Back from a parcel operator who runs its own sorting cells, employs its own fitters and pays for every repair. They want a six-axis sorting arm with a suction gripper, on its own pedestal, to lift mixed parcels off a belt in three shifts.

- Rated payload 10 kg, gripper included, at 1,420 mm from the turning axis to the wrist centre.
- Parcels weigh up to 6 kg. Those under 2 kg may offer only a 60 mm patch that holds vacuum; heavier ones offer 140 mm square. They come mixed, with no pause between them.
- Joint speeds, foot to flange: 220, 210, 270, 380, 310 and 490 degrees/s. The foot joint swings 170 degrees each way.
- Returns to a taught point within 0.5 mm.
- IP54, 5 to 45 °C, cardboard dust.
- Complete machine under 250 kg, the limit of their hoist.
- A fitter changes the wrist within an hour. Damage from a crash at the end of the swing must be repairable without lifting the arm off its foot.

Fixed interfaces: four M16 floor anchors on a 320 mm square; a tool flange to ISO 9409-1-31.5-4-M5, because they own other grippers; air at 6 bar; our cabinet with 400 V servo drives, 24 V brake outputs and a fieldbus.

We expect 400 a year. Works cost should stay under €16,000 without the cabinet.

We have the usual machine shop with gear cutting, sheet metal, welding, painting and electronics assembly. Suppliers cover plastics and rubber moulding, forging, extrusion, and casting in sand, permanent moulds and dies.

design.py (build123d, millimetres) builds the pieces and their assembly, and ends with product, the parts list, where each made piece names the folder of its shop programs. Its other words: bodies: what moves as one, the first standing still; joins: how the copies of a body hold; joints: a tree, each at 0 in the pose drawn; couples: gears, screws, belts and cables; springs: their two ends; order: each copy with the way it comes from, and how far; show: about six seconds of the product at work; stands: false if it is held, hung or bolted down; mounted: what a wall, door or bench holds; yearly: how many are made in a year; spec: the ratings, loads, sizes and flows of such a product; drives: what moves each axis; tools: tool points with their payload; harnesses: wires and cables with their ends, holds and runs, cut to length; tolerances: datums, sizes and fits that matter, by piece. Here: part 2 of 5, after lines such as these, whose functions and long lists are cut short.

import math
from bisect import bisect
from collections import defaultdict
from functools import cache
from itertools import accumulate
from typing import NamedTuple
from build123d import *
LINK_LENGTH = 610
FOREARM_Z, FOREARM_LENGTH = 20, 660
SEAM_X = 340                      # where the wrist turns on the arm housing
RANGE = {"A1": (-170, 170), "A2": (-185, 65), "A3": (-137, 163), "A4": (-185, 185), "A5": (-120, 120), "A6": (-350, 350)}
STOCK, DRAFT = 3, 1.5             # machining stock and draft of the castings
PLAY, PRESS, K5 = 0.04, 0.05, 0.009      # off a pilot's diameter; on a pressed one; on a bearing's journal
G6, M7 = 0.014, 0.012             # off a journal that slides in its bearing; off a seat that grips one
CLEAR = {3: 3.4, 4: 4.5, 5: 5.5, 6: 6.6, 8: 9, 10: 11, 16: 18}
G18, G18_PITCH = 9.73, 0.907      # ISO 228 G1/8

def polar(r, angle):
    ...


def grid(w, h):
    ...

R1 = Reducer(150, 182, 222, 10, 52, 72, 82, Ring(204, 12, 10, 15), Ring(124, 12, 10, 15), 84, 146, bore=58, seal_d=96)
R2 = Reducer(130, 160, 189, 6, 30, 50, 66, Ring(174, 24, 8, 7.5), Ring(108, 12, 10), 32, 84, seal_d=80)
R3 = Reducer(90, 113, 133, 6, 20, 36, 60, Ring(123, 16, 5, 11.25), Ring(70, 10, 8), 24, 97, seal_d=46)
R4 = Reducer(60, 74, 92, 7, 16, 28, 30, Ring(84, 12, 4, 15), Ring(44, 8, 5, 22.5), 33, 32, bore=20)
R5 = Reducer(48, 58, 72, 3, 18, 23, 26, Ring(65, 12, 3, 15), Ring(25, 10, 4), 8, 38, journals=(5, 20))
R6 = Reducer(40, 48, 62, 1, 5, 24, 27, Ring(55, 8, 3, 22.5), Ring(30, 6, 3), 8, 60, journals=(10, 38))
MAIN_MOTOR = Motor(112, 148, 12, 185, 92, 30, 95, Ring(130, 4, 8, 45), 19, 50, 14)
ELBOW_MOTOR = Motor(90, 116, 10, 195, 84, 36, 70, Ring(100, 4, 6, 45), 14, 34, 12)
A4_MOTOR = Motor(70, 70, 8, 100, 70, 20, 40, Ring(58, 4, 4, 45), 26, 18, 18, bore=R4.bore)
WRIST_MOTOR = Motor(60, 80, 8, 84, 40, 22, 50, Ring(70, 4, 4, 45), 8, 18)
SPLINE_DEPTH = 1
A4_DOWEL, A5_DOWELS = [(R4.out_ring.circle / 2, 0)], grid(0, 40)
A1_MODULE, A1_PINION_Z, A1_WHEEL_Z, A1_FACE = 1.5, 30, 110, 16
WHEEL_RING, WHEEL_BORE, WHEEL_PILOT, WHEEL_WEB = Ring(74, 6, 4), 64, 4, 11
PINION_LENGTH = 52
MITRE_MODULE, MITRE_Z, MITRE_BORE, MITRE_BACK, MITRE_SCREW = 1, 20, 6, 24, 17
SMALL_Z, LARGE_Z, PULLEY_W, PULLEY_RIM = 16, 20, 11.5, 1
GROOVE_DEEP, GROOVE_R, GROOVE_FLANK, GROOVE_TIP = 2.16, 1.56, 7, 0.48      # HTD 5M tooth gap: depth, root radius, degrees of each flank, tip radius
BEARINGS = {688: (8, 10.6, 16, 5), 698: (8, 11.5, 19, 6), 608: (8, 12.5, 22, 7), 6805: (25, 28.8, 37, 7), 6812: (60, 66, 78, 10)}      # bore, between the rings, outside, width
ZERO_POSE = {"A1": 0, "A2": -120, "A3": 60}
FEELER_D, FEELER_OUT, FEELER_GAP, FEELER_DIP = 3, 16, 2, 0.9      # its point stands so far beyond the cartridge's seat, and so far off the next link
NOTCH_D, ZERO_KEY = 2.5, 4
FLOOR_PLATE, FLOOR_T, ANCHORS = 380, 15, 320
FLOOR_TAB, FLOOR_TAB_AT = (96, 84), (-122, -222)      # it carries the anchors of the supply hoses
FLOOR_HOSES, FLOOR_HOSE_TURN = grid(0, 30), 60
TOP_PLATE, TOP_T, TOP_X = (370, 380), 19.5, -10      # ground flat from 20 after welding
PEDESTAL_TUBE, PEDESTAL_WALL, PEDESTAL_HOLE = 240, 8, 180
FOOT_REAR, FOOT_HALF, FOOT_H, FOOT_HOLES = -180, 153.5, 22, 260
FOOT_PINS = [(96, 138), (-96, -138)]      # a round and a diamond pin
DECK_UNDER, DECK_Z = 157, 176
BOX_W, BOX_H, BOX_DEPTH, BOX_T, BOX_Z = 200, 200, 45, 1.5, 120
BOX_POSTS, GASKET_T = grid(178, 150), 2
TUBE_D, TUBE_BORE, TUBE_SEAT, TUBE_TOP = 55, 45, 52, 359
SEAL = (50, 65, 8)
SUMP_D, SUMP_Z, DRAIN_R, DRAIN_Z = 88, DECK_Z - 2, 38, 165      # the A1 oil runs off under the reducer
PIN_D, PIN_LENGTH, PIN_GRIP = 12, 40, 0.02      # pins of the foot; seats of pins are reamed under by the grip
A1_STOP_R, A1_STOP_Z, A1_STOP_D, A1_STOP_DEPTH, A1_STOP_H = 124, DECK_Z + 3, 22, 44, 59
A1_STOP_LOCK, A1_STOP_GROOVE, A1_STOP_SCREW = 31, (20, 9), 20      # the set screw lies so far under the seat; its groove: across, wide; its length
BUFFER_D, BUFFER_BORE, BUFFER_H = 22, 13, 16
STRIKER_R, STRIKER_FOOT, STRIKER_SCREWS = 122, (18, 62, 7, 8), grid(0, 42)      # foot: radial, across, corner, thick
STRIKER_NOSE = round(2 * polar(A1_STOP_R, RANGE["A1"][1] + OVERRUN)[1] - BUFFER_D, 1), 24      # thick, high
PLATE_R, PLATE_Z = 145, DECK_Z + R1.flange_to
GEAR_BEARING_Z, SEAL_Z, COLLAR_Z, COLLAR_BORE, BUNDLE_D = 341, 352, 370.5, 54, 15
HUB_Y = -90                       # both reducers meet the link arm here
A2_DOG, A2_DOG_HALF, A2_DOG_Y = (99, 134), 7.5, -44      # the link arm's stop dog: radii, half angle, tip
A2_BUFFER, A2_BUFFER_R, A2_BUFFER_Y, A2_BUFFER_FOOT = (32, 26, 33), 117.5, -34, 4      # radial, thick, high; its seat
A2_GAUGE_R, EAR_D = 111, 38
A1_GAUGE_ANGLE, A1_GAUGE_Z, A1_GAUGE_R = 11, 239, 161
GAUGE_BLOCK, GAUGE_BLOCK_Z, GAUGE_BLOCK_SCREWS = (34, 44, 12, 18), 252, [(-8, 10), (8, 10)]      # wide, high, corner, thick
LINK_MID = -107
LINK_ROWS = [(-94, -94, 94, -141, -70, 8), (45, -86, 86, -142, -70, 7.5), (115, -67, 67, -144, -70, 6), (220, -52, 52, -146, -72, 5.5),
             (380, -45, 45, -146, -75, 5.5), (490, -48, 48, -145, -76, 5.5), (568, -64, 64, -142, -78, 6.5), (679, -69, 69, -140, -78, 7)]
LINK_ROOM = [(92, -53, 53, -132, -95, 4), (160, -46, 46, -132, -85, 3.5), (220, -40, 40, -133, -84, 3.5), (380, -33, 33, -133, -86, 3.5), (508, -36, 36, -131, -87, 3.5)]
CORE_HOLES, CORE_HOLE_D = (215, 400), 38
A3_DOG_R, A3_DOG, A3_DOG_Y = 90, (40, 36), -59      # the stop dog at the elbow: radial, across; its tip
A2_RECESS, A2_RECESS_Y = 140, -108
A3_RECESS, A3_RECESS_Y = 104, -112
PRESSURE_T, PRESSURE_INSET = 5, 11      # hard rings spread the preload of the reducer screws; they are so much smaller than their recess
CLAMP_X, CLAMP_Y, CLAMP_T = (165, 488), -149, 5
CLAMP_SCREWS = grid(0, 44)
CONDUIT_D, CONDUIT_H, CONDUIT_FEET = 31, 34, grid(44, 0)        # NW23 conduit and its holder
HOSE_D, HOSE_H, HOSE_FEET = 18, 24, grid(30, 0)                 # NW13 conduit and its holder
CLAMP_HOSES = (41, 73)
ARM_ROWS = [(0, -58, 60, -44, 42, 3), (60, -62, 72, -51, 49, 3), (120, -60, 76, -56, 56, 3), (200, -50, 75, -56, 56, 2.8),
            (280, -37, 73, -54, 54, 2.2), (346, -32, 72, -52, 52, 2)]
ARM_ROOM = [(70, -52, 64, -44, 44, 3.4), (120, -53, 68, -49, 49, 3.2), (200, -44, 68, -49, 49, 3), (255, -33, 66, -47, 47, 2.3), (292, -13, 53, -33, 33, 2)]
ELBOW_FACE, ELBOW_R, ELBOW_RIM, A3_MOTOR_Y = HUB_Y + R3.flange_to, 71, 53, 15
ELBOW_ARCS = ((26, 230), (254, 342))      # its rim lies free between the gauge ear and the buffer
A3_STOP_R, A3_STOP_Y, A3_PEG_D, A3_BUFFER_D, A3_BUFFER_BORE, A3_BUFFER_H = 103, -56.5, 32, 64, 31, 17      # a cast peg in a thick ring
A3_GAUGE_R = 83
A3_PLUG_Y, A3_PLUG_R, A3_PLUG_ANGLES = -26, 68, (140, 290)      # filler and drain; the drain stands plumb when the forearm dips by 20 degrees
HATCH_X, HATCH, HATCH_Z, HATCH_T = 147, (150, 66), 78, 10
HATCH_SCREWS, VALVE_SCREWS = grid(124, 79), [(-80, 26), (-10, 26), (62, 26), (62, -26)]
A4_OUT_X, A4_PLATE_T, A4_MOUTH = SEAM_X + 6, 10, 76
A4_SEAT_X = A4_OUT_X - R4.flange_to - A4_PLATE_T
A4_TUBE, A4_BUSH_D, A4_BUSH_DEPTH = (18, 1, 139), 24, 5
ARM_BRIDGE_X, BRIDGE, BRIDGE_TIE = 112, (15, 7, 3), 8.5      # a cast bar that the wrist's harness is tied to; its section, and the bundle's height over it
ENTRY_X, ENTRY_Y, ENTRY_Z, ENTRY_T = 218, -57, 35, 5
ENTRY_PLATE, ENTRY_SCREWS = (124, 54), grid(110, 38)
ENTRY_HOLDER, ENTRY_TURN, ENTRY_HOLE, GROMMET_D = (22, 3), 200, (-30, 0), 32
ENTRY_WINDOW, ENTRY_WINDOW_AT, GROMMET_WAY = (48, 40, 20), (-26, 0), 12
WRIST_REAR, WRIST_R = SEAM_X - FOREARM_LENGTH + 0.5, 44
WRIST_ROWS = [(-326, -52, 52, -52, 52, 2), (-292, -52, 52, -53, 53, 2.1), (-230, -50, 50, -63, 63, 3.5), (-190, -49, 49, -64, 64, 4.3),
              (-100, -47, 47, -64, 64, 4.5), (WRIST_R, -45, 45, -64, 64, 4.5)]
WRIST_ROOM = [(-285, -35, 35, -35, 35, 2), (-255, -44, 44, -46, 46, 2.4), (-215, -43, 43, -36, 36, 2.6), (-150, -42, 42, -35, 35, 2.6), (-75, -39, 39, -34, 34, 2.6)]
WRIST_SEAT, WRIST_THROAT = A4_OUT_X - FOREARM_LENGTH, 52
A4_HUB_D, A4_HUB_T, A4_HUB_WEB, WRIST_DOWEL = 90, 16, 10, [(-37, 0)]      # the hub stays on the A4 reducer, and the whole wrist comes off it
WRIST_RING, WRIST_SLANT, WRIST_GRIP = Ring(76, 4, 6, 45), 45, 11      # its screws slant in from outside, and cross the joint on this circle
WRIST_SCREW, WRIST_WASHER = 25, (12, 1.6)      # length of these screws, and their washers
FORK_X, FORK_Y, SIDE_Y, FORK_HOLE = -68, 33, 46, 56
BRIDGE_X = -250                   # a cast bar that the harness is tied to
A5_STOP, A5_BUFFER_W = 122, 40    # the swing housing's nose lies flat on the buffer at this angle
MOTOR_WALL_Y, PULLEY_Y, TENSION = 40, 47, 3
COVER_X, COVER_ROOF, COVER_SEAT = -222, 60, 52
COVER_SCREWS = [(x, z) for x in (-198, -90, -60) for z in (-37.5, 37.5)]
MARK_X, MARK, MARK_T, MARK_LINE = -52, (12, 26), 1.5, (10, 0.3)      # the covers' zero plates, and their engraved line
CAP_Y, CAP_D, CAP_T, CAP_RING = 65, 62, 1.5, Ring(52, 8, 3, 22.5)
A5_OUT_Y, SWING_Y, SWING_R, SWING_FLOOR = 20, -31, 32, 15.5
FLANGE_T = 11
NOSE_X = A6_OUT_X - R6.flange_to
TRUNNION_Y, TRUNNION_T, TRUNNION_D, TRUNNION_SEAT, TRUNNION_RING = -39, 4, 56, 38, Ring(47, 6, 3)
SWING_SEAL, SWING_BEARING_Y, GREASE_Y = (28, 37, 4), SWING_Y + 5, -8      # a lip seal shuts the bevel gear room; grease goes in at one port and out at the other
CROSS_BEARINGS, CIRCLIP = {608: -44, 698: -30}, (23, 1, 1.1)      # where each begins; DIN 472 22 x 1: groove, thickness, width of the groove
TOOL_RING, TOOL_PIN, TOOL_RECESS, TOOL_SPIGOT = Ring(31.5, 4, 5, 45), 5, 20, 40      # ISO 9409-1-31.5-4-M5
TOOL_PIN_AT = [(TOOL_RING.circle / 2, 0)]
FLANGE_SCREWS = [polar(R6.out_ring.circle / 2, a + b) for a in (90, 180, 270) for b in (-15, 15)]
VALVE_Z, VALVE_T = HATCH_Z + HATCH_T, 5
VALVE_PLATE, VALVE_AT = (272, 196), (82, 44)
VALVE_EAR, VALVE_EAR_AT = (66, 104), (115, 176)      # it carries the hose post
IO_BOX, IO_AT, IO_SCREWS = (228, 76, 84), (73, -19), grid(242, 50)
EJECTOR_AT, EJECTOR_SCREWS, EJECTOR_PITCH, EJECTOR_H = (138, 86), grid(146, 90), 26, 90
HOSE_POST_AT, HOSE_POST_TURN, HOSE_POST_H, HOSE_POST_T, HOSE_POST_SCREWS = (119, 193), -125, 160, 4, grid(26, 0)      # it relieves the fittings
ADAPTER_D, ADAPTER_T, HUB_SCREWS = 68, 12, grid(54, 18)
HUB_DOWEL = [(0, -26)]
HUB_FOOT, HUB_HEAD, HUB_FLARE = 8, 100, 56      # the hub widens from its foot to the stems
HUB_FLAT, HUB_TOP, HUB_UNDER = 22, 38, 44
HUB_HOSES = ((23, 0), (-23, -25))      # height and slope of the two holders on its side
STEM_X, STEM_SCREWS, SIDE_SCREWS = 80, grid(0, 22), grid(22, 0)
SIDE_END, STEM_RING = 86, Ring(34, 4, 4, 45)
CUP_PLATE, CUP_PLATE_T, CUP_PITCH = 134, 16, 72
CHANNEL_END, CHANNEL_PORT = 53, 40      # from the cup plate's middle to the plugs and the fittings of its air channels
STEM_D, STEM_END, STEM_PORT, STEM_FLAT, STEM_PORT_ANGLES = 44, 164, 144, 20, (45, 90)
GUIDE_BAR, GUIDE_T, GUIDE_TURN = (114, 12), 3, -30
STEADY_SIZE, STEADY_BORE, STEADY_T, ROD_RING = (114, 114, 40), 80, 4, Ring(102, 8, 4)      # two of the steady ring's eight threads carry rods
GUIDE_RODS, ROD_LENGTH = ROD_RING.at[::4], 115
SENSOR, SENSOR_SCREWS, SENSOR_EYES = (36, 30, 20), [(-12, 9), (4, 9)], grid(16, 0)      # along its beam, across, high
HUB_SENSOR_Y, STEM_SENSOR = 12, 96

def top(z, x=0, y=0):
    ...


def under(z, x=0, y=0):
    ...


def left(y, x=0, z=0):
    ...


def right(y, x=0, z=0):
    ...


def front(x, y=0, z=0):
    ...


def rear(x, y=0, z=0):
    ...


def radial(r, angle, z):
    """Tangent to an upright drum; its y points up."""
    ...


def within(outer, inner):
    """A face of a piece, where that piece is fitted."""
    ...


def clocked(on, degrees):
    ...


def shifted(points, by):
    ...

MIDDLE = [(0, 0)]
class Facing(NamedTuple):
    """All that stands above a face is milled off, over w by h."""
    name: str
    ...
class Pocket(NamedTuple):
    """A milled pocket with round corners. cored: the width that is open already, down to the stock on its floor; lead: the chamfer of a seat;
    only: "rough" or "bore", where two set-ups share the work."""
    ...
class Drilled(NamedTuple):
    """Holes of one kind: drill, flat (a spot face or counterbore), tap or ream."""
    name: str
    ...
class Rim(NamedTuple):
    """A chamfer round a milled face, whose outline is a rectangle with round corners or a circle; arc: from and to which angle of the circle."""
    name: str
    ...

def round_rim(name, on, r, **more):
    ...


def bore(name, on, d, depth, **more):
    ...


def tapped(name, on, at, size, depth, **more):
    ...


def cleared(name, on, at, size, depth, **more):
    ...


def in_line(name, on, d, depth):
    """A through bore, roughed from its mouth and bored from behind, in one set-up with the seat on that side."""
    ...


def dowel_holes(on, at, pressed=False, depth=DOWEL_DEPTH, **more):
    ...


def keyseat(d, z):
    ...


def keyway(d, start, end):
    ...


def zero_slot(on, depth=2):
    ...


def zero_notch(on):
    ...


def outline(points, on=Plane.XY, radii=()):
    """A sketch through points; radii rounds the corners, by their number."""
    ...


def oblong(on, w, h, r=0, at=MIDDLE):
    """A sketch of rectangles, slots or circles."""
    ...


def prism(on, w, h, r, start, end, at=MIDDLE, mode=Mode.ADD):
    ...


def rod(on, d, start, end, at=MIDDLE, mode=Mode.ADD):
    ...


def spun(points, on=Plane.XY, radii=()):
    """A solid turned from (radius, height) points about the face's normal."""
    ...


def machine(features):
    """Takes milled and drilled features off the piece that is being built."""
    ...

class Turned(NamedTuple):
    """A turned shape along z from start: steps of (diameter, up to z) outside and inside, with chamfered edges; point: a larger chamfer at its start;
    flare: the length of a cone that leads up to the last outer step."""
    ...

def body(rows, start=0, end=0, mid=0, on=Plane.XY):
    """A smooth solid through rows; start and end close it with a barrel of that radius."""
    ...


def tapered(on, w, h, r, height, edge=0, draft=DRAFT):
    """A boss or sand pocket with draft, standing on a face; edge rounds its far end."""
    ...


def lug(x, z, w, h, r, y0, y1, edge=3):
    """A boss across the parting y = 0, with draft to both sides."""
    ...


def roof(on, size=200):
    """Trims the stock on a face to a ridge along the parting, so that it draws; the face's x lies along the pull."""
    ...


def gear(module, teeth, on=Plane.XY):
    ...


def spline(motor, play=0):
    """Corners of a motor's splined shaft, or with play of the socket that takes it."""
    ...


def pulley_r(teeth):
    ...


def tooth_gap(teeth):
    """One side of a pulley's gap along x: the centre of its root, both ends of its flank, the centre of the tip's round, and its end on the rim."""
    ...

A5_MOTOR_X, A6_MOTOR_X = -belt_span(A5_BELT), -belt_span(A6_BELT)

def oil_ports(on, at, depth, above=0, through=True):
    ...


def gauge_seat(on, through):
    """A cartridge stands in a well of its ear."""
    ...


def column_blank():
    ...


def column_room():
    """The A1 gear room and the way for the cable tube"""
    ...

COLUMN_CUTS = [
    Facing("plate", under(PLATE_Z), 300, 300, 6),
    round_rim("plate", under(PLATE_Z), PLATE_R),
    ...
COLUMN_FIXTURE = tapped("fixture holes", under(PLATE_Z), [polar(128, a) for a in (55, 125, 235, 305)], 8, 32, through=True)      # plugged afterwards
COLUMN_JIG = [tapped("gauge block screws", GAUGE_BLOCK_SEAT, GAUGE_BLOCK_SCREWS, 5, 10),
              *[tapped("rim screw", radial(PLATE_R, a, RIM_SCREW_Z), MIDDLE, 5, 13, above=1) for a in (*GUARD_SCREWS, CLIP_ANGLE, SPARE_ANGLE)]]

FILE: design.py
@cache
def make_rotating_column():
    with BuildPart() as part:
        add(column_blank())
        add(column_room(), mode=Mode.SUBTRACT)
        machine([*COLUMN_CUTS, COLUMN_FIXTURE, *COLUMN_JIG])
    return part.part


LINK_HUBS = [(0, R2, A2_RECESS, A2_RECESS_Y), (LINK_LENGTH, R3, A3_RECESS, A3_RECESS_Y)]
DOG_TIPS = [left(A2_DOG_Y, A2_GAUGE_R), left(A3_DOG_Y, LINK_LENGTH - A3_GAUGE_R)]


@cache
def link_blank():
    with BuildPart() as part:
        add(body(LINK_ROWS, LINK_ROWS[0][2], LINK_ROWS[-1][2], LINK_MID))
        for x in CLAMP_X:
            add(tapered(right(-134, x), 36, 66, 14, -134 - CLAMP_Y + 2.5, draft=8))
            fillet(part.edges(Select.NEW), 2)
        root, (inner, outer) = HUB_Y + 8, A2_DOG
        corners = [polar(inner, -A2_DOG_HALF), polar(outer, -A2_DOG_HALF), polar(outer, A2_DOG_HALF), polar(inner, A2_DOG_HALF)]
        extrude(outline(corners, left(root), dict.fromkeys(range(4), 4)), A2_DOG_Y + 2 - root, taper=DRAFT)
        fillet(part.edges(Select.NEW), 2)
        add(tapered(left(root, LINK_LENGTH - A3_DOG_R), *A3_DOG, 4, A3_DOG_Y + 2 - root))
        fillet(part.edges(Select.NEW), 2)
        for x, unit, recess, floor in LINK_HUBS:
            add(tapered(left(-150, x), recess + 2, recess + 2, recess / 2 + 1, 150 + floor - 2, 4, draft=3), mode=Mode.SUBTRACT)
            d = unit.body_d - 2
            add(tapered(right(-64, x), d, d, d / 2, -64 - HUB_Y - 4 - STOCK, 3, draft=3), mode=Mode.SUBTRACT)
    return part.part


@cache
def link_prints():
    return [tapered(left(LINK_MID, x), CORE_HOLE_D + 2, CORE_HOLE_D + 2, CORE_HOLE_D / 2 + 1, 70, draft=2) for x in CORE_HOLES]


@cache
def link_room():
    """The hollow of the beam"""
    with BuildPart() as part:
        add(body(LINK_ROOM, 26, 30, LINK_MID))
        add(link_prints())
        prism(right(-70, A2_DOG[1] - 49), 98, 38, 19, 0, 70, mode=Mode.SUBTRACT)      # a rib from the hub that carries the stop dog
    return part.part


LINK_CUTS = [
    *[cut for x, unit, recess, floor in LINK_HUBS for cut in (
        bore("reducer case room", left(HUB_Y + 4, x), unit.body_d + 4, 0, above=17),
        bore("reducer seat", left(HUB_Y + 4, x), unit.out_d, 4, lead=1),
        cleared("reducer screws", left(HUB_Y, x), unit.out_ring.at, unit.out_ring.size, HUB_Y - floor + 3),
        bore("screw face", right(floor, x), recess - PRESSURE_INSET + 1, 0, above=3))],
    *[cut for on in DOG_TIPS for cut in (Facing("stop dog", on, 56, 50, 2), zero_notch(on))],
    *[cut for x in CLAMP_X for cut in (Facing("clamp pad", right(CLAMP_Y, x), 44, 74, 3), tapped("clamp plate screws", right(CLAMP_Y, x), CLAMP_SCREWS, 5, 9))],
    Pocket("gate", left(LINK_MID - 26, 0, LINK_ROWS[0][2] + 14), 70, 30, 11, 0, above=54)]      # a small flat
LINK_FIXTURE = cleared("fixture holes under the clamp plates", right(CLAMP_Y - STOCK), [(x, z) for x in CLAMP_X for z in (-11, 11)], 6, 84)


@cache
def make_link_arm():
    with BuildPart() as part:
        add(link_blank())
        add(link_room(), mode=Mode.SUBTRACT)
        machine([*LINK_CUTS, LINK_FIXTURE])
    return part.part


A3_STOP, A3_EAR = polar(A3_STOP_R, sum(RANGE["A3"]) / 2), polar(A3_GAUGE_R, 180 + ZERO_POSE["A3"])


@cache
def arm_blank():
    face = ELBOW_FACE - STOCK
    with BuildPart() as part:
        add(body(ARM_ROWS))
        roof(front(SEAM_X + STOCK + 1, 0, FOREARM_Z))
        add(spun([(0, face), (ELBOW_R - 1.5, face), (ELBOW_R, 0), (ELBOW_R - 1.5, ELBOW_RIM), (0, ELBOW_RIM)], left(0), {3: 4}))
        fillet(part.edges(Select.NEW), 3)
        add(lug(HATCH_X, HATCH_Z - 16, HATCH[0] + 32, 41, 8, -47, 47, 4))      # pad round the motor hatch
        add(tapered(right(-20, ENTRY_X, ENTRY_Z), ENTRY_PLATE[0] + 6, ENTRY_PLATE[1] + 6, 12, -20 - ENTRY_Y + 2, draft=4))
        seat, peg = -A3_STOP_Y, A3_PEG_D / 2
        add(spun([(0, 30), (A3_BUFFER_D / 2 + 3, 30), (A3_BUFFER_D / 2, seat), (peg + 0.5, seat), (peg, seat + A3_BUFFER_H), (0, seat + A3_BUFFER_H)], right(0, *A3_STOP), {3: 2, 4: 2}))
        add(lug(*A3_EAR, EAR_D, EAR_D, EAR_D / 2, face + 0.5, 4, 2))
        add(tapered(right(ELBOW_RIM + 6), 127, 127, 63.5, ELBOW_RIM + 6 - A3_MOTOR_Y - STOCK, 2, draft=2), mode=Mode.SUBTRACT)
        d = R3.body_d - 2 * STOCK
        add(tapered(left(face), d, d, d / 2, R3.length + 2 - R3.flange_to, 4, draft=3), mode=Mode.SUBTRACT)
    return part.part


@cache
def arm_prints():
    nose = spun([(0, 280), (35, 280), (35, A4_SEAT_X + STOCK), (43, A4_SEAT_X + STOCK + 1), (43, SEAM_X + 40), (0, SEAM_X + 46)], front(0, 0, FOREARM_Z))
    return [nose, lug(HATCH_X, HATCH_Z + 4, HATCH[0] - 6, 76, 10, STOCK - HATCH[1] / 2, HATCH[1] / 2 - STOCK, 8)]


@cache
def arm_room():
    """The room of the A4 drive"""
    with BuildPart() as part:
        add(body(ARM_ROOM))
        add(arm_prints())
        prism(left(0, ARM_BRIDGE_X, FOREARM_Z - BRIDGE_TIE), *BRIDGE, -60, 60, mode=Mode.SUBTRACT)
    return part.part


ELBOW, A3_MOTOR_SEAT = right(ELBOW_FACE), left(A3_MOTOR_Y)
A4_SEAT, ENTRY = front(A4_SEAT_X, 0, FOREARM_Z), right(ENTRY_Y, ENTRY_X, ENTRY_Z)
A3_GAUGE_SEAT = left(A3_DOG_Y + FEELER_GAP + FEELER_OUT, *A3_EAR)
A3_PORTS = [within(right(A3_PLUG_Y), radial(A3_PLUG_R, a, 0)) for a in A3_PLUG_ANGLES]      # they open at the rim of the reducer's seat
BELLY = [under(-55, 150), under(-59.5, 95)]
ARM_JIG = [tapped("tie mount screw", on, MIDDLE, 4, 8, through=True) for on in BELLY]
ARM_CUTS = [
    *[Pocket("tie mount flat", side(y, on.origin.X, on.origin.Z - 15), 40, 30, 11, 0, above=38) for on in BELLY for side, y in ((right, 1), (left, -1))],
    bore("elbow face", ELBOW, 2 * ELBOW_R + 2, 0, above=4, cored=100),
    *[round_rim("elbow face", ELBOW, ELBOW_R - 1.5, arc=arc) for arc in ELBOW_ARCS],
    bore("gauge ear", ELBOW, EAR_D + 4, 0, at=[A3_EAR], above=4),
    bore("A3 reducer seat", ELBOW, R3.body_d, R3.length + 2 - R3.flange_to, cored=92, lead=0.5, floor=STOCK + 1),
    tapped("A3 reducer screws", ELBOW, R3.case_ring.at, 5, 11),
    Pocket("cable entry pad", ENTRY, ENTRY_PLATE[0] + 10, ENTRY_PLATE[1] + 10, 11, 0, above=3),
    Pocket("cable entry", ENTRY, *ENTRY_WINDOW, 32, [ENTRY_WINDOW_AT]),
    tapped("entry plate screw", ENTRY, ENTRY_SCREWS[:1], 4, 10, through=True),
    tapped("entry plate screws", ENTRY, ENTRY_SCREWS[1:], 4, 8),
    bore("A3 motor face", A3_MOTOR_SEAT, ELBOW_MOTOR.corner_d + 3, 0, above=4),
    *in_line("A3 motor pilot", A3_MOTOR_SEAT, ELBOW_MOTOR.pilot_d, A3_MOTOR_Y - HUB_Y - R3.length - 1),
    tapped("A3 motor screws", A3_MOTOR_SEAT, ELBOW_MOTOR.ring.at, 6, 12),
    Pocket("hatch pad", top(HATCH_Z, HATCH_X), HATCH[0] + 44, 106, 11, 0, above=5, cored=52),
    Rim("hatch pad", top(HATCH_Z, HATCH_X), HATCH[0] + 31, 94, 7),
    Pocket("hatch", top(HATCH_Z, HATCH_X), *HATCH, 9, 32, cored=52),
    tapped("hatch screws", top(HATCH_Z, HATCH_X), HATCH_SCREWS, 5, 11),
    cleared("tie holes", top(FOREARM_Z - BRIDGE_TIE + BRIDGE[1] / 2, ARM_BRIDGE_X), grid(0, 16), 6, BRIDGE[1]),
    *[cut for on in A3_PORTS for cut in oil_ports(on, MIDDLE, 24, above=4, through=False)],
    *gauge_seat(A3_GAUGE_SEAT, A3_GAUGE_SEAT.origin.Y - ELBOW_FACE),
    zero_slot(left(ARM_ROWS[-1][4], SEAM_X, FOREARM_Z)),
    Facing("seam", front(SEAM_X - 0.5, 0, FOREARM_Z), 112, 112, 5),
    round_rim("seam", front(SEAM_X - 0.5, 0, FOREARM_Z), ARM_ROWS[-1][4]),
    bore("A4 unit seat", front(SEAM_X - 0.5, 0, FOREARM_Z), R4.flange_d + 1, SEAM_X - 0.5 - A4_SEAT_X, cored=66, lead=0.5),
    bore("A4 motor way", A4_SEAT, A4_MOUTH, 30, cored=64),
    tapped("A4 unit screws", A4_SEAT, R4.case_ring.at, 4, 12)]


@cache
def make_arm_housing():
    with BuildPart() as part:
        add(arm_blank())
        add(arm_room(), mode=Mode.SUBTRACT)
        machine(ARM_CUTS + ARM_JIG)
    return part.part


@cache
def wrist_skin():
    return body(WRIST_ROWS, end=WRIST_R)


def cover_side(x, y, side=1, lean=1.5):
    """All that lies ahead of x and outside y, with draft on its rear face."""
    return outline([(x, side * y), (x + lean, side * (y + 30)), (80, side * (y + 30)), (80, side * y)])


WRIST_MOTORS = [(left, right, 1, A5_MOTOR_X), (right, left, -1, A6_MOTOR_X)]      # belt side, window side
A4_HUB_AT, WRIST_JOINT = front(WRIST_SEAT), rear(WRIST_SEAT + A4_HUB_T)
HUB_SLANTS = [Plane(Rot(0, 0, WRIST_RING.start + 360 * k / WRIST_RING.count) * Pos(WRIST_RING.circle / 2, 0, A4_HUB_T) * Rot(0, WRIST_SLANT, 0)) for k in range(WRIST_RING.count)]
WRIST_SCREW_SEATS = [within(A4_HUB_AT, on).offset(WRIST_GRIP) for on in HUB_SLANTS]


@cache
def wrist_blank():
    with BuildPart() as part:
        add(wrist_skin())
        roof(rear(WRIST_REAR - STOCK - 1))
        for side in (-1, 1):
            extrude(cover_side(COVER_X + 2, SIDE_Y + 2, side, -1), 80, both=True, mode=Mode.SUBTRACT)
    return part.part


@cache
def wrist_prints():
    floor, seat = STOCK - WRIST_JOINT.origin.X, A4_HUB_D / 2 - STOCK
    throat = spun([(0, 275), (WRIST_THROAT / 2, 275), (WRIST_THROAT / 2, floor), (seat, floor + 1), (seat, 352), (0, 358)], rear(0))
    windows = [tapered(window(0, x), 60, 58, 10, SIDE_Y + 24) for _, window, _, x in WRIST_MOTORS]
    return [throat, *windows, lug(FORK_X + 80, 0, 160, 140, 10, -FORK_Y, FORK_Y, 0)]


@cache
def wrist_room():
    """The fork's gap, and the motor room behind it"""
    with BuildPart() as part:
        prism(top(0, FORK_X + 20), 40, 2 * FORK_Y - 8, 3, -50, 50)
        rod(rear(FORK_X), FORK_HOLE, -1, 12)
        add(body(WRIST_ROOM))
        add(wrist_prints())
        prism(left(0, BRIDGE_X), *BRIDGE, -60, 60, mode=Mode.SUBTRACT)
    return part.part


A5_SEAT, TRUNNION_FACE = left(A5_OUT_Y + R5.flange_from), right(TRUNNION_Y)
WRIST_CUTS = [
    *[Facing(name, Plane((COVER_X + start + width / 2, side * SIDE_Y, 0), (0, 0, 1), (0, side, 0)), 104, width, above)
      for side in (1, -1) for name, start, width, above in (("shoulder behind the cover", -0.5, 20, 19), ("cover seat", 15, 260, 3))],
    *[cut for belt, window, side, x in WRIST_MOTORS for cut in (
        Pocket("motor window", window(-side * SIDE_Y, x), WRIST_MOTOR.frame + TENSION + 3, WRIST_MOTOR.frame + 4, 11, SIDE_Y + MOTOR_WALL_Y),
        Pocket("motor pilot slot", belt(side * SIDE_Y, x), WRIST_MOTOR.pilot_d + TENSION, WRIST_MOTOR.pilot_d + 0.2, WRIST_MOTOR.pilot_d / 2 + 0.1, 12),
        Pocket("belt tension slots", belt(side * SIDE_Y, x), CLEAR[4] + TENSION, CLEAR[4], CLEAR[4] / 2, 7, WRIST_MOTOR.ring.at))],
    bore("A5 unit flange room", left(SIDE_Y), R5.flange_d + 1, SIDE_Y - A5_SEAT.origin.Y),
    bore("A5 unit seat", A5_SEAT, R5.body_d, 6, lead=0.5),
    tapped("A5 unit screws", A5_SEAT, R5.case_ring.at, 3, 5.5, through=True),
    bore("trunnion flange room", right(-SIDE_Y), TRUNNION_D + 1, SIDE_Y + TRUNNION_Y),
    *in_line("trunnion seat", TRUNNION_FACE, TRUNNION_SEAT, 7),
    tapped("trunnion screws", TRUNNION_FACE, TRUNNION_RING.at, 3, 6.5, through=True),
    *[tapped("cover screws", belt(side * SIDE_Y), COVER_SCREWS, 4, 8) for belt, _, side, _ in WRIST_MOTORS],
    *[cut for on in WRIST_SCREW_SEATS for cut in (bore("screw pocket", on, WRIST_WASHER[0] + 1, 0, above=24), cleared("wrist screw", on, MIDDLE, WRIST_RING.size, WRIST_GRIP + 4))],
    zero_slot(left(WRIST_ROWS[0][4], WRIST_REAR)),
    zero_slot(right(-SIDE_Y, WRIST_R), SIDE_Y - FORK_Y + 0.5),
    Facing("seam", rear(WRIST_REAR), 112, 112, 5),
    round_rim("seam", rear(WRIST_REAR), WRIST_ROWS[0][4]),
    bore("hub seat", rear(WRIST_REAR), A4_HUB_D, WRIST_JOINT.origin.X - WRIST_REAR, cored=WRIST_THROAT - 4, lead=1),
    dowel_holes(WRIST_JOINT, WRIST_DOWEL)]


@cache
def make_wrist_housing():
    with BuildPart() as part:
        add(wrist_blank())
        add(wrist_room(), mode=Mode.SUBTRACT)
        machine(WRIST_CUTS)
    return part.part


@cache
def cover_blank():
    with BuildPart() as part:
        add(wrist_skin())
        extrude(cover_side(COVER_X, SIDE_Y - 2), 80, both=True, mode=Mode.INTERSECT)
        add(tapered(left(COVER_SEAT), CAP_D + 6, CAP_D + 6, CAP_D / 2 + 3, CAP_Y + 1.5 - COVER_SEAT, draft=8))
        add(tapered(left(COVER_ROOF + 1, MARK_X), MARK[0] + 4, MARK[1] + 4, 4, 5.5, 1, draft=10))      # pad for the A5 zero mark
    return part.part


@cache
def cover_print():
    return tapered(right(SIDE_Y - 2, -97), 242, 65, 9, 16, draft=5)


@cache
def cover_room():
    """The room of the belt"""
    with BuildPart() as part:
        add(tapered(left(SIDE_Y - 2, -122), 190, 63, 9, COVER_ROOF - SIDE_Y + 2, 8, draft=3))
        add(tapered(left(SIDE_Y - 2, -27), 100, 46, 22, COVER_ROOF - SIDE_Y + 2, 3, draft=3))
        add(cover_print())
    return part.part

COVER_CUTS = [
    Facing("rim", right(SIDE_Y, -90), 284, 104, 3),
    Drilled("screw pockets", left(COVER_SEAT), COVER_SCREWS, 8, 0, "flat", above=12),
    bore("cap face", left(CAP_Y), CAP_D + 10, 0, above=2),
    bore("zero mark pad", left(CAP_Y, MARK_X), MARK[1] + 8, 0, above=2),
    bore("belt window", left(CAP_Y), 40, 9),
    tapped("cap screws", left(CAP_Y), CAP_RING.at, 3, 6)]
COVER_JIG = [cleared("cover screws", right(SIDE_Y), COVER_SCREWS, 4, 16)]


@cache
def make_wrist_cover():
    with BuildPart() as part:
        add(cover_blank())
        add(cover_room(), mode=Mode.SUBTRACT)
        machine(COVER_CUTS + COVER_JIG)
    return part.part


@cache
def swing_blank():
    with BuildPart() as part:
        add(lug(0, 0, 2 * SWING_R + 2, 2 * SWING_R + 2, SWING_R + 1, SWING_Y - 2, A5_OUT_Y + 4, 2))
        add(spun([(0, 0), (22, 0), (R6.flange_d / 2 - 0.5, 30), (R6.flange_d / 2 - 0.5, NOSE_X + 5), (0, NOSE_X + 5)], front(0), {2: 20}))
        fillet(part.edges(Select.NEW), 2)
        roof(front(NOSE_X + STOCK))
        add(tapered(left(SWING_Y - 2), 29, 29, 14.5, -SWING_Y, 5, draft=3), mode=Mode.SUBTRACT)
    return part.part


SWING_CUTS = [
    Facing("bearing side", right(SWING_Y), 76, 76, 3),
    bore("A5 bearing seat", right(SWING_Y), BEARINGS[6805][2] - M7, SWING_BEARING_Y + BEARINGS[6805][3] - SWING_Y, lead=0.5),      # the seal sits in its mouth
    bore("bevel gear room", right(SWING_Y), 33, SWING_FLOOR - SWING_Y),
    zero_slot(right(SWING_Y, WRIST_R), 2.5),
    bore("A5 unit room", left(A5_OUT_Y + 2), 2 * SWING_R + 4, 0, above=10),
    bore("A5 output seat", left(A5_OUT_Y + 2), R5.out_d, 2, lead=0.5),
    cleared("A5 output screws", left(A5_OUT_Y), R5.out_ring.at, 4, 5),
    dowel_holes(left(A5_OUT_Y), A5_DOWELS, pressed=True),
    Facing("nose", front(NOSE_X), 70, 70, 4),
    bore("A6 unit seat", front(NOSE_X), R6.body_d, 4, lead=0.5),
    bore("bevel gear way", front(NOSE_X), 25, NOSE_X - 8),
    tapped("A6 unit screws", front(NOSE_X), R6.case_ring.at, 3, 7)]
GREASE_PORTS = [top(SWING_R + 0.5, 0, GREASE_Y), under(-SWING_R - 0.5, 0, GREASE_Y)]
SWING_JIG = [tapped("grease port", on, MIDDLE, 6, 17, above=1, through=True) for on in GREASE_PORTS]


@cache
def make_swing_housing():
    with BuildPart() as part:
        add(swing_blank())
        machine(SWING_CUTS + SWING_JIG)
    return part.part


# ================================================================ turned and milled pieces
class Cut(NamedTuple):
    """A piece cut from sheet or plate along z: its outline, and the holes that are drilled afterwards."""
    thickness: float
    flat: Sketch
    drilled: list = ()


def pierced(shape, *holes):
    """A flat with holes: (points, diameter) or (points, width, height, corner radius)."""
    with BuildSketch() as sketch:
        add(shape)
        for at, *size in holes:
            add(oblong(Plane.XY, *(size if len(size) > 1 else (size[0], size[0], size[0] / 2)), at), mode=Mode.SUBTRACT)
    return sketch.sketch


def card(w, h, r, at=(0, 0)):
    return oblong(Plane.XY, w, h, r, [at])


def plate(cut):
    with BuildPart() as part:
        extrude(cut.flat, cut.thickness, dir=(0, 0, 1))
        machine(cut.drilled)
    return part.part


def turned(shape, features=()):
    with BuildPart() as part:
        revolve(shape.section(), Axis.Z)
        machine(features)
    return part.part


CABLE_TUBE = Turned(DECK_UNDER - 3, [(TUBE_SEAT + PRESS + 0.02, SUMP_Z), (TUBE_D, DECK_Z + R1.input_to), (SEAL[0], TUBE_TOP)], [(TUBE_BORE, TUBE_TOP)], 1)


def make_cable_tube():
    return turned(CABLE_TUBE)


WHEEL_JOURNAL = GEAR_BEARING_Z - DECK_Z - R1.input_to
WHEEL_LENGTH = WHEEL_JOURNAL + BEARINGS[6812][3]
A1_WHEEL = Turned(0, [(A1_MODULE * (A1_WHEEL_Z + 2), A1_FACE), (64, WHEEL_JOURNAL), (BEARINGS[6812][0] + K5, WHEEL_LENGTH)],
                  [(WHEEL_BORE, WHEEL_PILOT + 1), (SEAL[0] + 3, WHEEL_LENGTH)], 0.3)
A1_WHEEL_HOLES = [cleared("wheel screws", top(A1_FACE), WHEEL_RING.at, 4, A1_FACE), Drilled("counterbores", top(A1_FACE), WHEEL_RING.at, 8, A1_FACE - WHEEL_WEB, "flat")]
A1_WHEEL_FIXTURE = cleared("oil and fixture holes", top(A1_FACE), grid(84, 84), 6, A1_FACE)


def make_a1_gear_wheel():      # its hub runs in the column's roof
    with BuildPart() as part:
        revolve(A1_WHEEL._replace(outside=[(100, A1_FACE), *A1_WHEEL.outside[1:]]).section(), Axis.Z)
        extrude(pierced(gear(A1_MODULE, A1_WHEEL_Z), (MIDDLE, 90)), A1_FACE, dir=(0, 0, 1))
        machine([*A1_WHEEL_HOLES, A1_WHEEL_FIXTURE])
    return part.part


SPLINE_PLAY, PINION_PLAY = 0.06, 0.03      # a motor's shaft floats in a reducer; the pinion is screwed fast
A1_PINION = Turned(0, [(A1_MODULE * (A1_PINION_Z + 2), A1_FACE + 4), (32, PINION_LENGTH)], [(MAIN_MOTOR.shaft_d - 2 * SPLINE_DEPTH, PINION_LENGTH)], 0.3)


def make_a1_pinion():
    with BuildPart() as part:
        extrude(gear(A1_MODULE, A1_PINION_Z), A1_PINION.outside[0][1], dir=(0, 0, 1))
        rod(Plane.XY, A1_PINION.outside[1][0], 0, PINION_LENGTH)
        extrude(outline(spline(MAIN_MOTOR, PINION_PLAY)), PINION_LENGTH, dir=(0, 0, 1), mode=Mode.SUBTRACT)
    return part.part


STOP_PIN = Turned(-A1_STOP_DEPTH, [(A1_STOP_D - PLAY, -A1_STOP_LOCK - A1_STOP_GROOVE[1] / 2), (A1_STOP_GROOVE[0], -A1_STOP_LOCK + A1_STOP_GROOVE[1] / 2),
                                   (A1_STOP_D - PLAY, A1_STOP_H - BUFFER_H), (BUFFER_BORE + 1, A1_STOP_H)], edge=1)
STOP_PIN_JIG = [tapped("puller thread", top(A1_STOP_H), MIDDLE, 6, 8)]


def make_a1_stop_pin():      # it slides into its seat, greased
    return turned(STOP_PIN, STOP_PIN_JIG)


STRIKER_H = STRIKER_FOOT[3] + STRIKER_NOSE[1]
STRIKER_CUTS = [Pocket("feet", top(STRIKER_H), 46, 32, 10.5, STRIKER_NOSE[1], grid(0, STRIKER_NOSE[0] + 32)),
                cleared("screws", top(STRIKER_FOOT[3]), STRIKER_SCREWS, 8, STRIKER_FOOT[3])]


def make_a1_striker():      # its foot is let into the column, which takes the blow off the screws
    with BuildPart() as part:
        prism(Plane.XY, *STRIKER_FOOT[:3], 0, STRIKER_H)
        machine(STRIKER_CUTS)
    return part.part


A4_PLATE_WEB = 3.4                # under the heads of the motor's screws
A4_PLATE = Turned(0, [(R4.flange_d + 1 - PLAY, A4_PLATE_T)], [(A4_MOTOR.pilot_d, A4_PLATE_T - 2.2), (R4.body_d, A4_PLATE_T)])
A4_PLATE_CUTS = [cleared("A4 unit screws", top(A4_PLATE_T), R4.case_ring.at, 4, A4_PLATE_T),
                 cleared("motor screws", top(A4_PLATE_T), A4_MOTOR.ring.at, 4, A4_PLATE_T),
                 Drilled("counterbores", top(A4_PLATE_T), A4_MOTOR.ring.at, 8, A4_PLATE_T - A4_PLATE_WEB, "flat")]


def make_a4_bearing_plate():      # centres motor and reducer on each other
    return turned(A4_PLATE, A4_PLATE_CUTS)


A4_HUB = Turned(-5, [(A4_HUB_D - PLAY, A4_HUB_T)], [(R4.out_d, 0), (28, A4_HUB_T)])
A4_HUB_FACE, A4_HUB_SPOT = top(A4_HUB_T), 3
A4_HUB_CUTS = [cleared("A4 output screws", A4_HUB_FACE, R4.out_ring.at, 5, A4_HUB_T),
               Drilled("counterbores", A4_HUB_FACE, R4.out_ring.at, 9.5, A4_HUB_T - A4_HUB_WEB, "flat"),
               dowel_holes(A4_HUB_FACE, A4_DOWEL, pressed=True, depth=A4_HUB_T, through=True),
               dowel_holes(A4_HUB_FACE, WRIST_DOWEL, pressed=True),
               *[cut for on in HUB_SLANTS for cut in (bore("spot face", on.offset(-A4_HUB_SPOT), 7, 0, above=7), tapped("wrist screw", on.offset(-A4_HUB_SPOT), MIDDLE, WRIST_RING.size, 11))]]


def make_a4_output_hub():
    return turned(A4_HUB, A4_HUB_CUTS)


def make_a4_guard_tube():
    d, wall, length = A4_TUBE
    return turned(Turned(0, [(d, length)], [(d - 2 * wall, length)], 0))


A4_BUSH = Turned(-A4_BUSH_DEPTH, [(A4_BUSH_D + 2 * PRESS, 0), (A4_BUSH_D + 5, 6)], [(A4_TUBE[0] + 0.3, 2), (A4_TUBE[0] - 2.5, 6)], 1)


def make_a4_tube_bush():      # steadies the guard tube, and keeps the wires off its edge
    return turned(A4_BUSH)


TRUNNION_END = SWING_BEARING_Y + BEARINGS[6805][3] - TRUNNION_Y
CIRCLIP_Z = CROSS_BEARINGS[608] - TRUNNION_Y
TRUNNION = Turned(CIRCLIP_Z - 2.5, [(30, -TRUNNION_T), (TRUNNION_D, 0), (TRUNNION_SEAT - PLAY, 7), (SWING_SEAL[0], SWING_BEARING_Y - TRUNNION_Y - 0.5),
                                    (BEARINGS[6805][0] - G6, TRUNNION_END)],
                  [(BEARINGS[608][2], CIRCLIP_Z + BEARINGS[608][3]), (BEARINGS[698][2], TRUNNION_END)])
TRUNNION_HOLES = [cleared("trunnion screws", under(-TRUNNION_T), TRUNNION_RING.at, 3, TRUNNION_T)]


def make_trunnion():      # the seal runs on its land, and the bearing's inner ring floats on its journal
    with BuildPart() as part:
        revolve(TRUNNION.section(), Axis.Z)
        rod(top(CIRCLIP_Z), CIRCLIP[0], -CIRCLIP[2], 0, mode=Mode.SUBTRACT)
        machine(TRUNNION_HOLES)
    return part.part


PULLEY_SCREW_Z = (PULLEY_RIM + PULLEY_W) / 2
CROSS_SHAFT = Turned(-PULLEY_Y - PULLEY_W, [(8 - 0.02, CROSS_BEARINGS[608] - 0.5), (8 + K5, CROSS_BEARINGS[608] + BEARINGS[608][3]), (11, CROSS_BEARINGS[698]),
                                            (8 + K5, -MITRE_BACK - 0.3), (MITRE_BORE - 0.02, -9)], edge=0.3)
CROSS_KEYSEATS = [keyseat(8, -PULLEY_Y - PULLEY_SCREW_Z), keyseat(MITRE_BORE, -MITRE_SCREW)]


def make_cross_shaft():      # a bearing is pressed on from each end, up to the collar
    return turned(CROSS_SHAFT, CROSS_KEYSEATS)


def pulley_blank(teeth):
    return Turned(0, [(round(2 * pulley_r(teeth)) + 4, PULLEY_RIM), (round(2 * pulley_r(teeth), 2), PULLEY_W)], [(8, PULLEY_W)], 0.3)


def pulley_thread(teeth):
    return tapped("set screw", front(pulley_r(teeth), 0, PULLEY_SCREW_Z), MIDDLE, 3, pulley_r(teeth) - 3, through=True)


def pulley(teeth):
    """HTD 5M teeth, a rim on one side, a keyway, and over it a set screw in one gap."""
    root, low, high, tip, edge = tooth_gap(teeth)
    with BuildSketch() as gap:
        with BuildLine():
            RadiusArc(root - (GROOVE_R, 0), low, GROOVE_R)
            Line(low, high)
            RadiusArc(high, edge, -GROOVE_TIP)
            Polyline(edge, edge * 1.2, (edge.X * 1.2, 0))
            mirror(about=Plane.XZ)
        make_face()
    with BuildPart() as part:
        revolve(pulley_blank(teeth).section(), Axis.Z)
        with BuildSketch(top(PULLEY_RIM)):
            with PolarLocations(0, teeth):
                add(gap.sketch)
        extrude(amount=PULLEY_W, dir=(0, 0, 1), mode=Mode.SUBTRACT)
        keyway(8, 0, PULLEY_W)
        machine([pulley_thread(teeth)])
    return part.part


def make_motor_pulley():
    return pulley(SMALL_Z)


def make_driven_pulley():
    return pulley(LARGE_Z)


OUTPUT_PILOT = 16
TOOL_FLANGE = Turned(-FLANGE_T - 2, [(OUTPUT_PILOT - PLAY, -FLANGE_T), (TOOL_SPIGOT - 0.02, 0)])
TOOL_FLANGE_CUTS = [bore("20 H7 recess", top(0), TOOL_RECESS, 5, lead=0.5),
                    cleared("flange screws", top(0), FLANGE_SCREWS, 3, FLANGE_T),
                    Drilled("counterbores", top(0), FLANGE_SCREWS, 6, 4, "flat"),
                    tapped("tool screws", top(0), TOOL_RING.at, 5, FLANGE_T, through=True),
                    zero_slot(top(0, -TOOL_SPIGOT / 2 - 1.5 * ZERO_KEY), FLANGE_T + 0.5),
                    Drilled("5 H7 pin hole", top(0), TOOL_PIN_AT, TOOL_PIN, 6, "ream")]


def make_tool_flange():      # ISO 9409-1-31.5-4-M5
    return turned(TOOL_FLANGE, TOOL_FLANGE_CUTS)


GAUGE_THREAD, GAUGE_HEAD, SPRING_SEAT = 10, 12, 2
GAUGE_NOSE, GAUGE_END = 12, 18    # M12 x 1 for the dial gauge's holder, or the cap
SPRING_WIRE, SPRING_D, SPRING_COILS, SPRING_FREE, SPRING_FITTED = 0.25, 4.2, 8, 11, 7.5      # 0.24 N at rest and 0.44 N in the notch, less than a dial gauge presses
E_CLIP = (2.3, 6, 0.6)            # DIN 6799: groove, outside, thickness
GAUGE = Turned(-GAUGE_THREAD - 2, [(8, -2), (6.4, 0), (16, GAUGE_HEAD - 2), (GAUGE_NOSE - 1.6, GAUGE_HEAD), (GAUGE_NOSE, GAUGE_END)])
GAUGE_HEX, GAUGE_HEX_H = 13, 14   # the flats end so far under the nose's end
GAUGE_CAP = (16, 12, 9)           # across, high, depth of its thread
GAUGE_BORES = [Drilled("spring room", top(GAUGE_END), MIDDLE, 6.5, GAUGE_END - SPRING_SEAT, "flat"),
               Drilled("feeler guide", top(SPRING_SEAT), MIDDLE, FEELER_D, SPRING_SEAT - GAUGE.start, "ream", through=True)]
FEELER = Turned(-FEELER_OUT, [(FEELER_D - PLAY, GAUGE.start - E_CLIP[2] - 0.1), (E_CLIP[0], GAUGE.start), (FEELER_D - PLAY, SPRING_SEAT + SPRING_FITTED), (6.2, GAUGE_HEAD)],
                edge=0, point=1.2)


def make_gauge_cartridge():
    with BuildPart() as part:
        revolve(GAUGE.section(), Axis.Z)
        with BuildSketch(top(GAUGE_END)):
            Circle(GAUGE_HEX)
            RegularPolygon(GAUGE_HEX / 2, 6, major_radius=False, mode=Mode.SUBTRACT)
        extrude(amount=-GAUGE_HEX_H, mode=Mode.SUBTRACT)
        machine(GAUGE_BORES)
    return part.part


def make_gauge_feeler():
    return turned(FEELER)


def make_gauge_spring():
    return turned(Turned(0, [(SPRING_D, SPRING_FITTED)], [(SPRING_D - 2 * SPRING_WIRE, SPRING_FITTED)], 0))


GAUGE_BLOCK_FACE, GAUGE_BLOCK_SINK = top(GAUGE_BLOCK[3]), 6
A1_GAUGE_SEAT = top(GAUGE_BLOCK[3], 0, A1_GAUGE_Z - GAUGE_BLOCK_Z)
GAUGE_BLOCK_CUTS = [Facing("relief over the base", under(3, 0, PLATE_Z - GAUGE_BLOCK_Z - 10), GAUGE_BLOCK[0] + 2, 20, 3),
                    cleared("screws", GAUGE_BLOCK_FACE, GAUGE_BLOCK_SCREWS, 5, GAUGE_BLOCK[3]),
                    Drilled("counterbores", GAUGE_BLOCK_FACE, GAUGE_BLOCK_SCREWS, 9.5, GAUGE_BLOCK_SINK, "flat"),
                    tapped("gauge thread", A1_GAUGE_SEAT, MIDDLE, 8, GAUGE_BLOCK[3], fine=1)]


def make_gauge_block():
    with BuildPart() as part:
        prism(Plane.XY, *GAUGE_BLOCK[:3], 0, GAUGE_BLOCK[3])
        machine(GAUGE_BLOCK_CUTS)
    return part.part


def make_stop_buffer():      # polyurethane, 90 Shore A, as are the buffers of A2 and A3
    return turned(Turned(0, [(BUFFER_D, BUFFER_H)], [(BUFFER_BORE, BUFFER_H)], 0))


A2_BUFFER_HOLES = [cleared("screw", top(A2_BUFFER_FOOT), MIDDLE, 5, A2_BUFFER_FOOT), Drilled("counterbore", top(A2_BUFFER[2]), MIDDLE, 9, A2_BUFFER[2] - A2_BUFFER_FOOT, "flat")]


def make_a2_buffer():      # its screw's head lies below the dog's path
    with BuildPart() as part:
        prism(Plane.XY, *A2_BUFFER[:2], 2, 0, A2_BUFFER[2])
        machine(A2_BUFFER_HOLES)
    return part.part


def make_a3_buffer():
    return turned(Turned(0, [(A3_BUFFER_D, A3_BUFFER_H)], [(A3_BUFFER_BORE, A3_BUFFER_H)], 0))


def make_a5_buffer():      # a wedge of 90 Shore A; its foot plugs the fork's hole, the cheeks clock it and the swing housing shuts it in
    across, along = polar(1, A5_STOP - 90)
    height = lambda y: -FORK_X - (R6.flange_d / 2 + along * y) / across
    half, ridge = FORK_HOLE / 2 + 2.5, 5
    with BuildPart() as part:
        extrude(outline([(-half, 0), (half, 0), (half, height(half)), (ridge, height(ridge)), (-ridge, height(ridge)), (-half, height(half))], Plane.YZ), A5_BUFFER_W / 2, both=True)
        rod(Plane.XY, 2 * half - 1, 0, height(0), mode=Mode.INTERSECT)
        revolve(Turned(-8, [(FORK_HOLE + 1.5, 0)], edge=0, point=1.5).section(), Axis.Z)
        prism(Plane.XY, 2 * FORK_Y, 2 * half, 8, 0, 4)
        add(tapered(top(-8), 26, 26, 13, 22, 3, draft=15), mode=Mode.SUBTRACT)
    return part.part


# ---------------------------------------------------------------- gripper
ADAPTER = Turned(-4, [(TOOL_RECESS - PLAY, 0), (ADAPTER_D, ADAPTER_T)])
ADAPTER_SINK = 5.5
ADAPTER_CUTS = [bore("hub pilot", top(ADAPTER_T), OUTPUT_PILOT, 3, lead=0.5),
                cleared("tool screws", top(ADAPTER_T), TOOL_RING.at, 5, ADAPTER_T),
                Drilled("counterbores", top(ADAPTER_T), TOOL_RING.at, 9.5, ADAPTER_SINK, "flat"),
                Drilled("pin hole", top(ADAPTER_T), TOOL_PIN_AT, TOOL_PIN - PIN_GRIP, ADAPTER_T, "ream", through=True),
                dowel_holes(top(ADAPTER_T), HUB_DOWEL, pressed=True),
                tapped("hub screws", top(ADAPTER_T), HUB_SCREWS, 5, ADAPTER_T, through=True)]


def make_gripper_adapter():
    return turned(ADAPTER, ADAPTER_CUTS)


HUB_END, HUB_SHOULDER, HUB_GRIP = STEM_X + HUB_FLAT, ADAPTER_T + HUB_FOOT, 39
HUB = Turned(ADAPTER_T - 2.5, [(OUTPUT_PILOT - PLAY, ADAPTER_T), (ADAPTER_D, HUB_SHOULDER), (HUB_HEAD, HUB_END)], flare=HUB_FLARE - HUB_SHOULDER)
HUB_FACES = [clocked(radial(r, a, STEM_X), 90) for r, a in ((HUB_TOP, 90), (HUB_FLAT, 180), (HUB_UNDER, 270), (HUB_FLAT, 0))]
HUB_HOLDERS, HUB_SENSOR = [clocked(within(HUB_FACES[1], top(0, 0, y)), slope) for y, slope in HUB_HOSES], top(HUB_END, HUB_SENSOR_Y)


def hub_flat(on, start):
    reach = HUB_END + 2 - start
    return Facing("flat", clocked(within(on, top(0, start + reach / 2 - STEM_X)), 90), HUB_HEAD, reach, HUB_HEAD / 2 + 1 - math.hypot(on.origin.X, on.origin.Y))


HUB_CUTS = [*[hub_flat(on, start) for on, start in zip(HUB_FACES, (HUB_SHOULDER, HUB_SHOULDER, HUB_FLARE + 1, HUB_SHOULDER))],
            *[cut for back, seat, at in zip(HUB_FACES, HUB_FACES[2:], (STEM_SCREWS, SIDE_SCREWS)) for cut in (
                Drilled("counterbores", back, at, 9.5, (back.origin - seat.origin).length - HUB_GRIP, "flat"), cleared("stem screws", seat, at, 5, HUB_GRIP))],
            *[tapped("holder screws", on, HOSE_FEET, 4, 9) for on in HUB_HOLDERS],
            tapped("sensor screws", HUB_SENSOR, SENSOR_SCREWS, 4, 10)]
HUB_FOOT_CUTS = [cleared("hub screws", under(ADAPTER_T), HUB_SCREWS, 5, HUB_FOOT), dowel_holes(under(ADAPTER_T), [(x, -y) for x, y in HUB_DOWEL])]


def make_gripper_hub():
    return turned(HUB, HUB_CUTS + HUB_FOOT_CUTS)


SIDE_STEM = Turned(0, [(STEM_D, SIDE_END - HUB_FLAT)])
SIDE_STEM_JIG = [tapped("stem screws", under(0), SIDE_SCREWS, 5, 13), tapped("cup plate screws", top(SIDE_END - HUB_FLAT), STEM_RING.at, 4, 11)]


def make_side_stem():
    return turned(SIDE_STEM, SIDE_STEM_JIG)


STEM_LENGTH = STEM_END - HUB_UNDER
STEM = Turned(0, [(STEM_D, STEM_LENGTH)])
STEM_PORTS = [clocked(radial(STEM_FLAT, a, STEM_PORT - HUB_UNDER), -90) for a in STEM_PORT_ANGLES]
SENSOR_FLAT = clocked(radial(STEM_FLAT, 270, STEM_SENSOR - HUB_UNDER), 90)
SENSOR_SEAT, GUIDE_SEAT = within(SENSOR_FLAT, top(0, 0, -SENSOR_SCREWS[0][1])), clocked(top(STEM_LENGTH), GUIDE_TURN)
STEM_CUTS = [*[cut for on in STEM_PORTS for cut in (Drilled("fitting spot face", on, MIDDLE, 13, 0, "flat", above=3), Drilled("air way", on, MIDDLE, 5, STEM_FLAT - 3, through=True),
                                                    tapped("fitting thread", on, MIDDLE, 6, 8))],
             Facing("sensor flat", clocked(SENSOR_FLAT, 90), STEM_D / 2, SENSOR[0] + 2, 3), tapped("sensor screws", SENSOR_SEAT, SENSOR_SCREWS, 4, 10)]
STEM_JIG = [Drilled("air way", top(STEM_LENGTH), MIDDLE, 8.8, STEM_END - STEM_PORT + 5), tapped("cup thread G1/8", top(STEM_LENGTH), MIDDLE, G18, 9, fine=G18_PITCH),
            tapped("guide plate screws", GUIDE_SEAT, STEM_RING.at, 4, 10), tapped("stem screws", under(0), STEM_SCREWS, 5, 13)]


def make_cup_stem():
    return turned(STEM, STEM_JIG + STEM_CUTS)


CUPS = grid(CUP_PITCH, CUP_PITCH)
CUP_DISC, CUP_SIDE = Turned(0, [(CUP_PLATE, CUP_PLATE_T)], edge=1), top(CUP_PLATE_T)
CUP_PORTS = [clocked(under(0, side * CUP_PITCH / 2, -side * CHANNEL_PORT), turn) for side, turn in ((1, -70), (-1, -20))]
CHANNEL_MOUTHS = [left(CHANNEL_END, 0, CUP_PLATE_T / 2), right(-CHANNEL_END, 0, CUP_PLATE_T / 2)]
CHANNELS, BEAM_Y = grid(CUP_PITCH, 0), HUB_FLAT + SENSOR[2] / 2
CUP_PLATE_CUTS = [tapped("cup threads G1/8", CUP_SIDE, CUPS, G18, 7.5, fine=G18_PITCH),
                  cleared("stem screws", CUP_SIDE, STEM_RING.at, 4, CUP_PLATE_T),
                  Drilled("beam hole", CUP_SIDE, [(SENSOR_EYES[0][0] - 2, BEAM_Y)], 11, CUP_PLATE_T, through=True),      # the sensor looks through the plate
                  Pocket("echo slot", CUP_SIDE, 18, 11, 5.5, CUP_PLATE_T + 0.5, [(SENSOR_EYES[1][0] + 1, BEAM_Y)]),
                  *[tapped("fitting thread", on, MIDDLE, 6, 6.5) for on in CUP_PORTS],
                  *[cut for on in CHANNEL_MOUTHS for cut in (Drilled("plug spot faces", on, CHANNELS, 8, 0, "flat", above=7), Drilled("air channels", on, CHANNELS, 5, CHANNEL_END + 1),
                                                             tapped("plug threads", on, CHANNELS, 6, 7.5))]]


def make_cup_plate():
    return turned(CUP_DISC, CUP_PLATE_CUTS)


# ================================================================ sheet and plate
FLOOR_ANCHOR = clocked(top(FLOOR_T, *FLOOR_TAB_AT), FLOOR_HOSE_TURN)
FLOOR = Cut(FLOOR_T, pierced([card(FLOOR_PLATE, FLOOR_PLATE, 12), card(*FLOOR_TAB, 12, FLOOR_TAB_AT)], (MIDDLE, PEDESTAL_HOLE)),
            [Drilled("anchor holes", top(FLOOR_T), grid(ANCHORS, ANCHORS), 18, FLOOR_T, through=True),
             tapped("holder screws", FLOOR_ANCHOR, [p for at in FLOOR_HOSES for p in shifted(HOSE_FEET, at)], 4, 8)])
TABLE = Cut(TOP_T, card(*TOP_PLATE, 8, (TOP_X, 0)),      # it closes the base from below
            [tapped("foot bolts", top(TOP_T), grid(FOOT_HOLES, FOOT_HOLES), 16, TOP_T, through=True),
             Drilled("foot pins", top(TOP_T), FOOT_PINS, PIN_D - PIN_GRIP, TOP_T, "ream", through=True)])
GASKET = Cut(GASKET_T, pierced(card(BOX_W + 4, BOX_H + 4, 3), (MIDDLE, BOX_W - 10, BOX_H - 10, 2)))
CLAMP_PLATE = Cut(CLAMP_T, pierced(card(58, 120, 8, (0, 28)), (CLAMP_SCREWS, CLEAR[5])),
                  [tapped("holder screws", top(CLAMP_T), CONDUIT_FEET + [p for y in CLAMP_HOSES for p in shifted(HOSE_FEET, (0, y))], 4, CLAMP_T, through=True)])
ENTRY_SEAT = clocked(top(ENTRY_T, *ENTRY_HOLDER), ENTRY_TURN)
ENTRY_COVER = Cut(ENTRY_T, pierced(card(*ENTRY_PLATE, 7), (ENTRY_SCREWS, CLEAR[4]), ([ENTRY_HOLE], GROMMET_D)),
                  [tapped("holder screws", ENTRY_SEAT, CONDUIT_FEET, 4, ENTRY_T, through=True)])
HATCH_SEAT = 3.5
HATCH_COVER = Cut(HATCH_T, card(HATCH[0] + 28, 92, 8),
                  [cleared("hatch screws", top(HATCH_T), HATCH_SCREWS, 5, HATCH_T),
                   Drilled("counterbores", top(HATCH_T), HATCH_SCREWS, 10.5, HATCH_T - HATCH_SEAT, "flat"),
                   tapped("valve plate screws", top(HATCH_T), VALVE_SCREWS, 6, HATCH_T, through=True)])
POST_SEAT = clocked(top(0, *HOSE_POST_AT), HOSE_POST_TURN)
VALVE_BASE = Cut(VALVE_T, pierced([card(*VALVE_PLATE, 6, VALVE_AT), card(*VALVE_EAR, 6, VALVE_EAR_AT)], (shifted(VALVE_SCREWS, (HATCH_X, 0)), CLEAR[6])),
                 [tapped("unit screws", top(VALVE_T), shifted(IO_SCREWS, IO_AT) + shifted(EJECTOR_SCREWS, EJECTOR_AT), 4, VALVE_T, through=True),
                  tapped("post screws", POST_SEAT.offset(VALVE_T), HOSE_POST_SCREWS, 4, VALVE_T, through=True)])
GUIDE = Cut(GUIDE_T, pierced([card(*GUIDE_BAR, GUIDE_BAR[1] / 2), card(STEM_D + 2, STEM_D + 2, STEM_D / 2 + 1)], (MIDDLE, 22), (STEM_RING.at + GUIDE_RODS, CLEAR[4])))
STEADY = Cut(STEADY_T, pierced(card(*STEADY_SIZE), (MIDDLE, STEADY_BORE)), [tapped("rods", top(STEADY_T), ROD_RING.at, ROD_RING.size, STEADY_T, through=True)])
BELT_CAP = Cut(CAP_T, pierced(card(CAP_D, CAP_D, CAP_D / 2), (CAP_RING.at, CLEAR[3])))
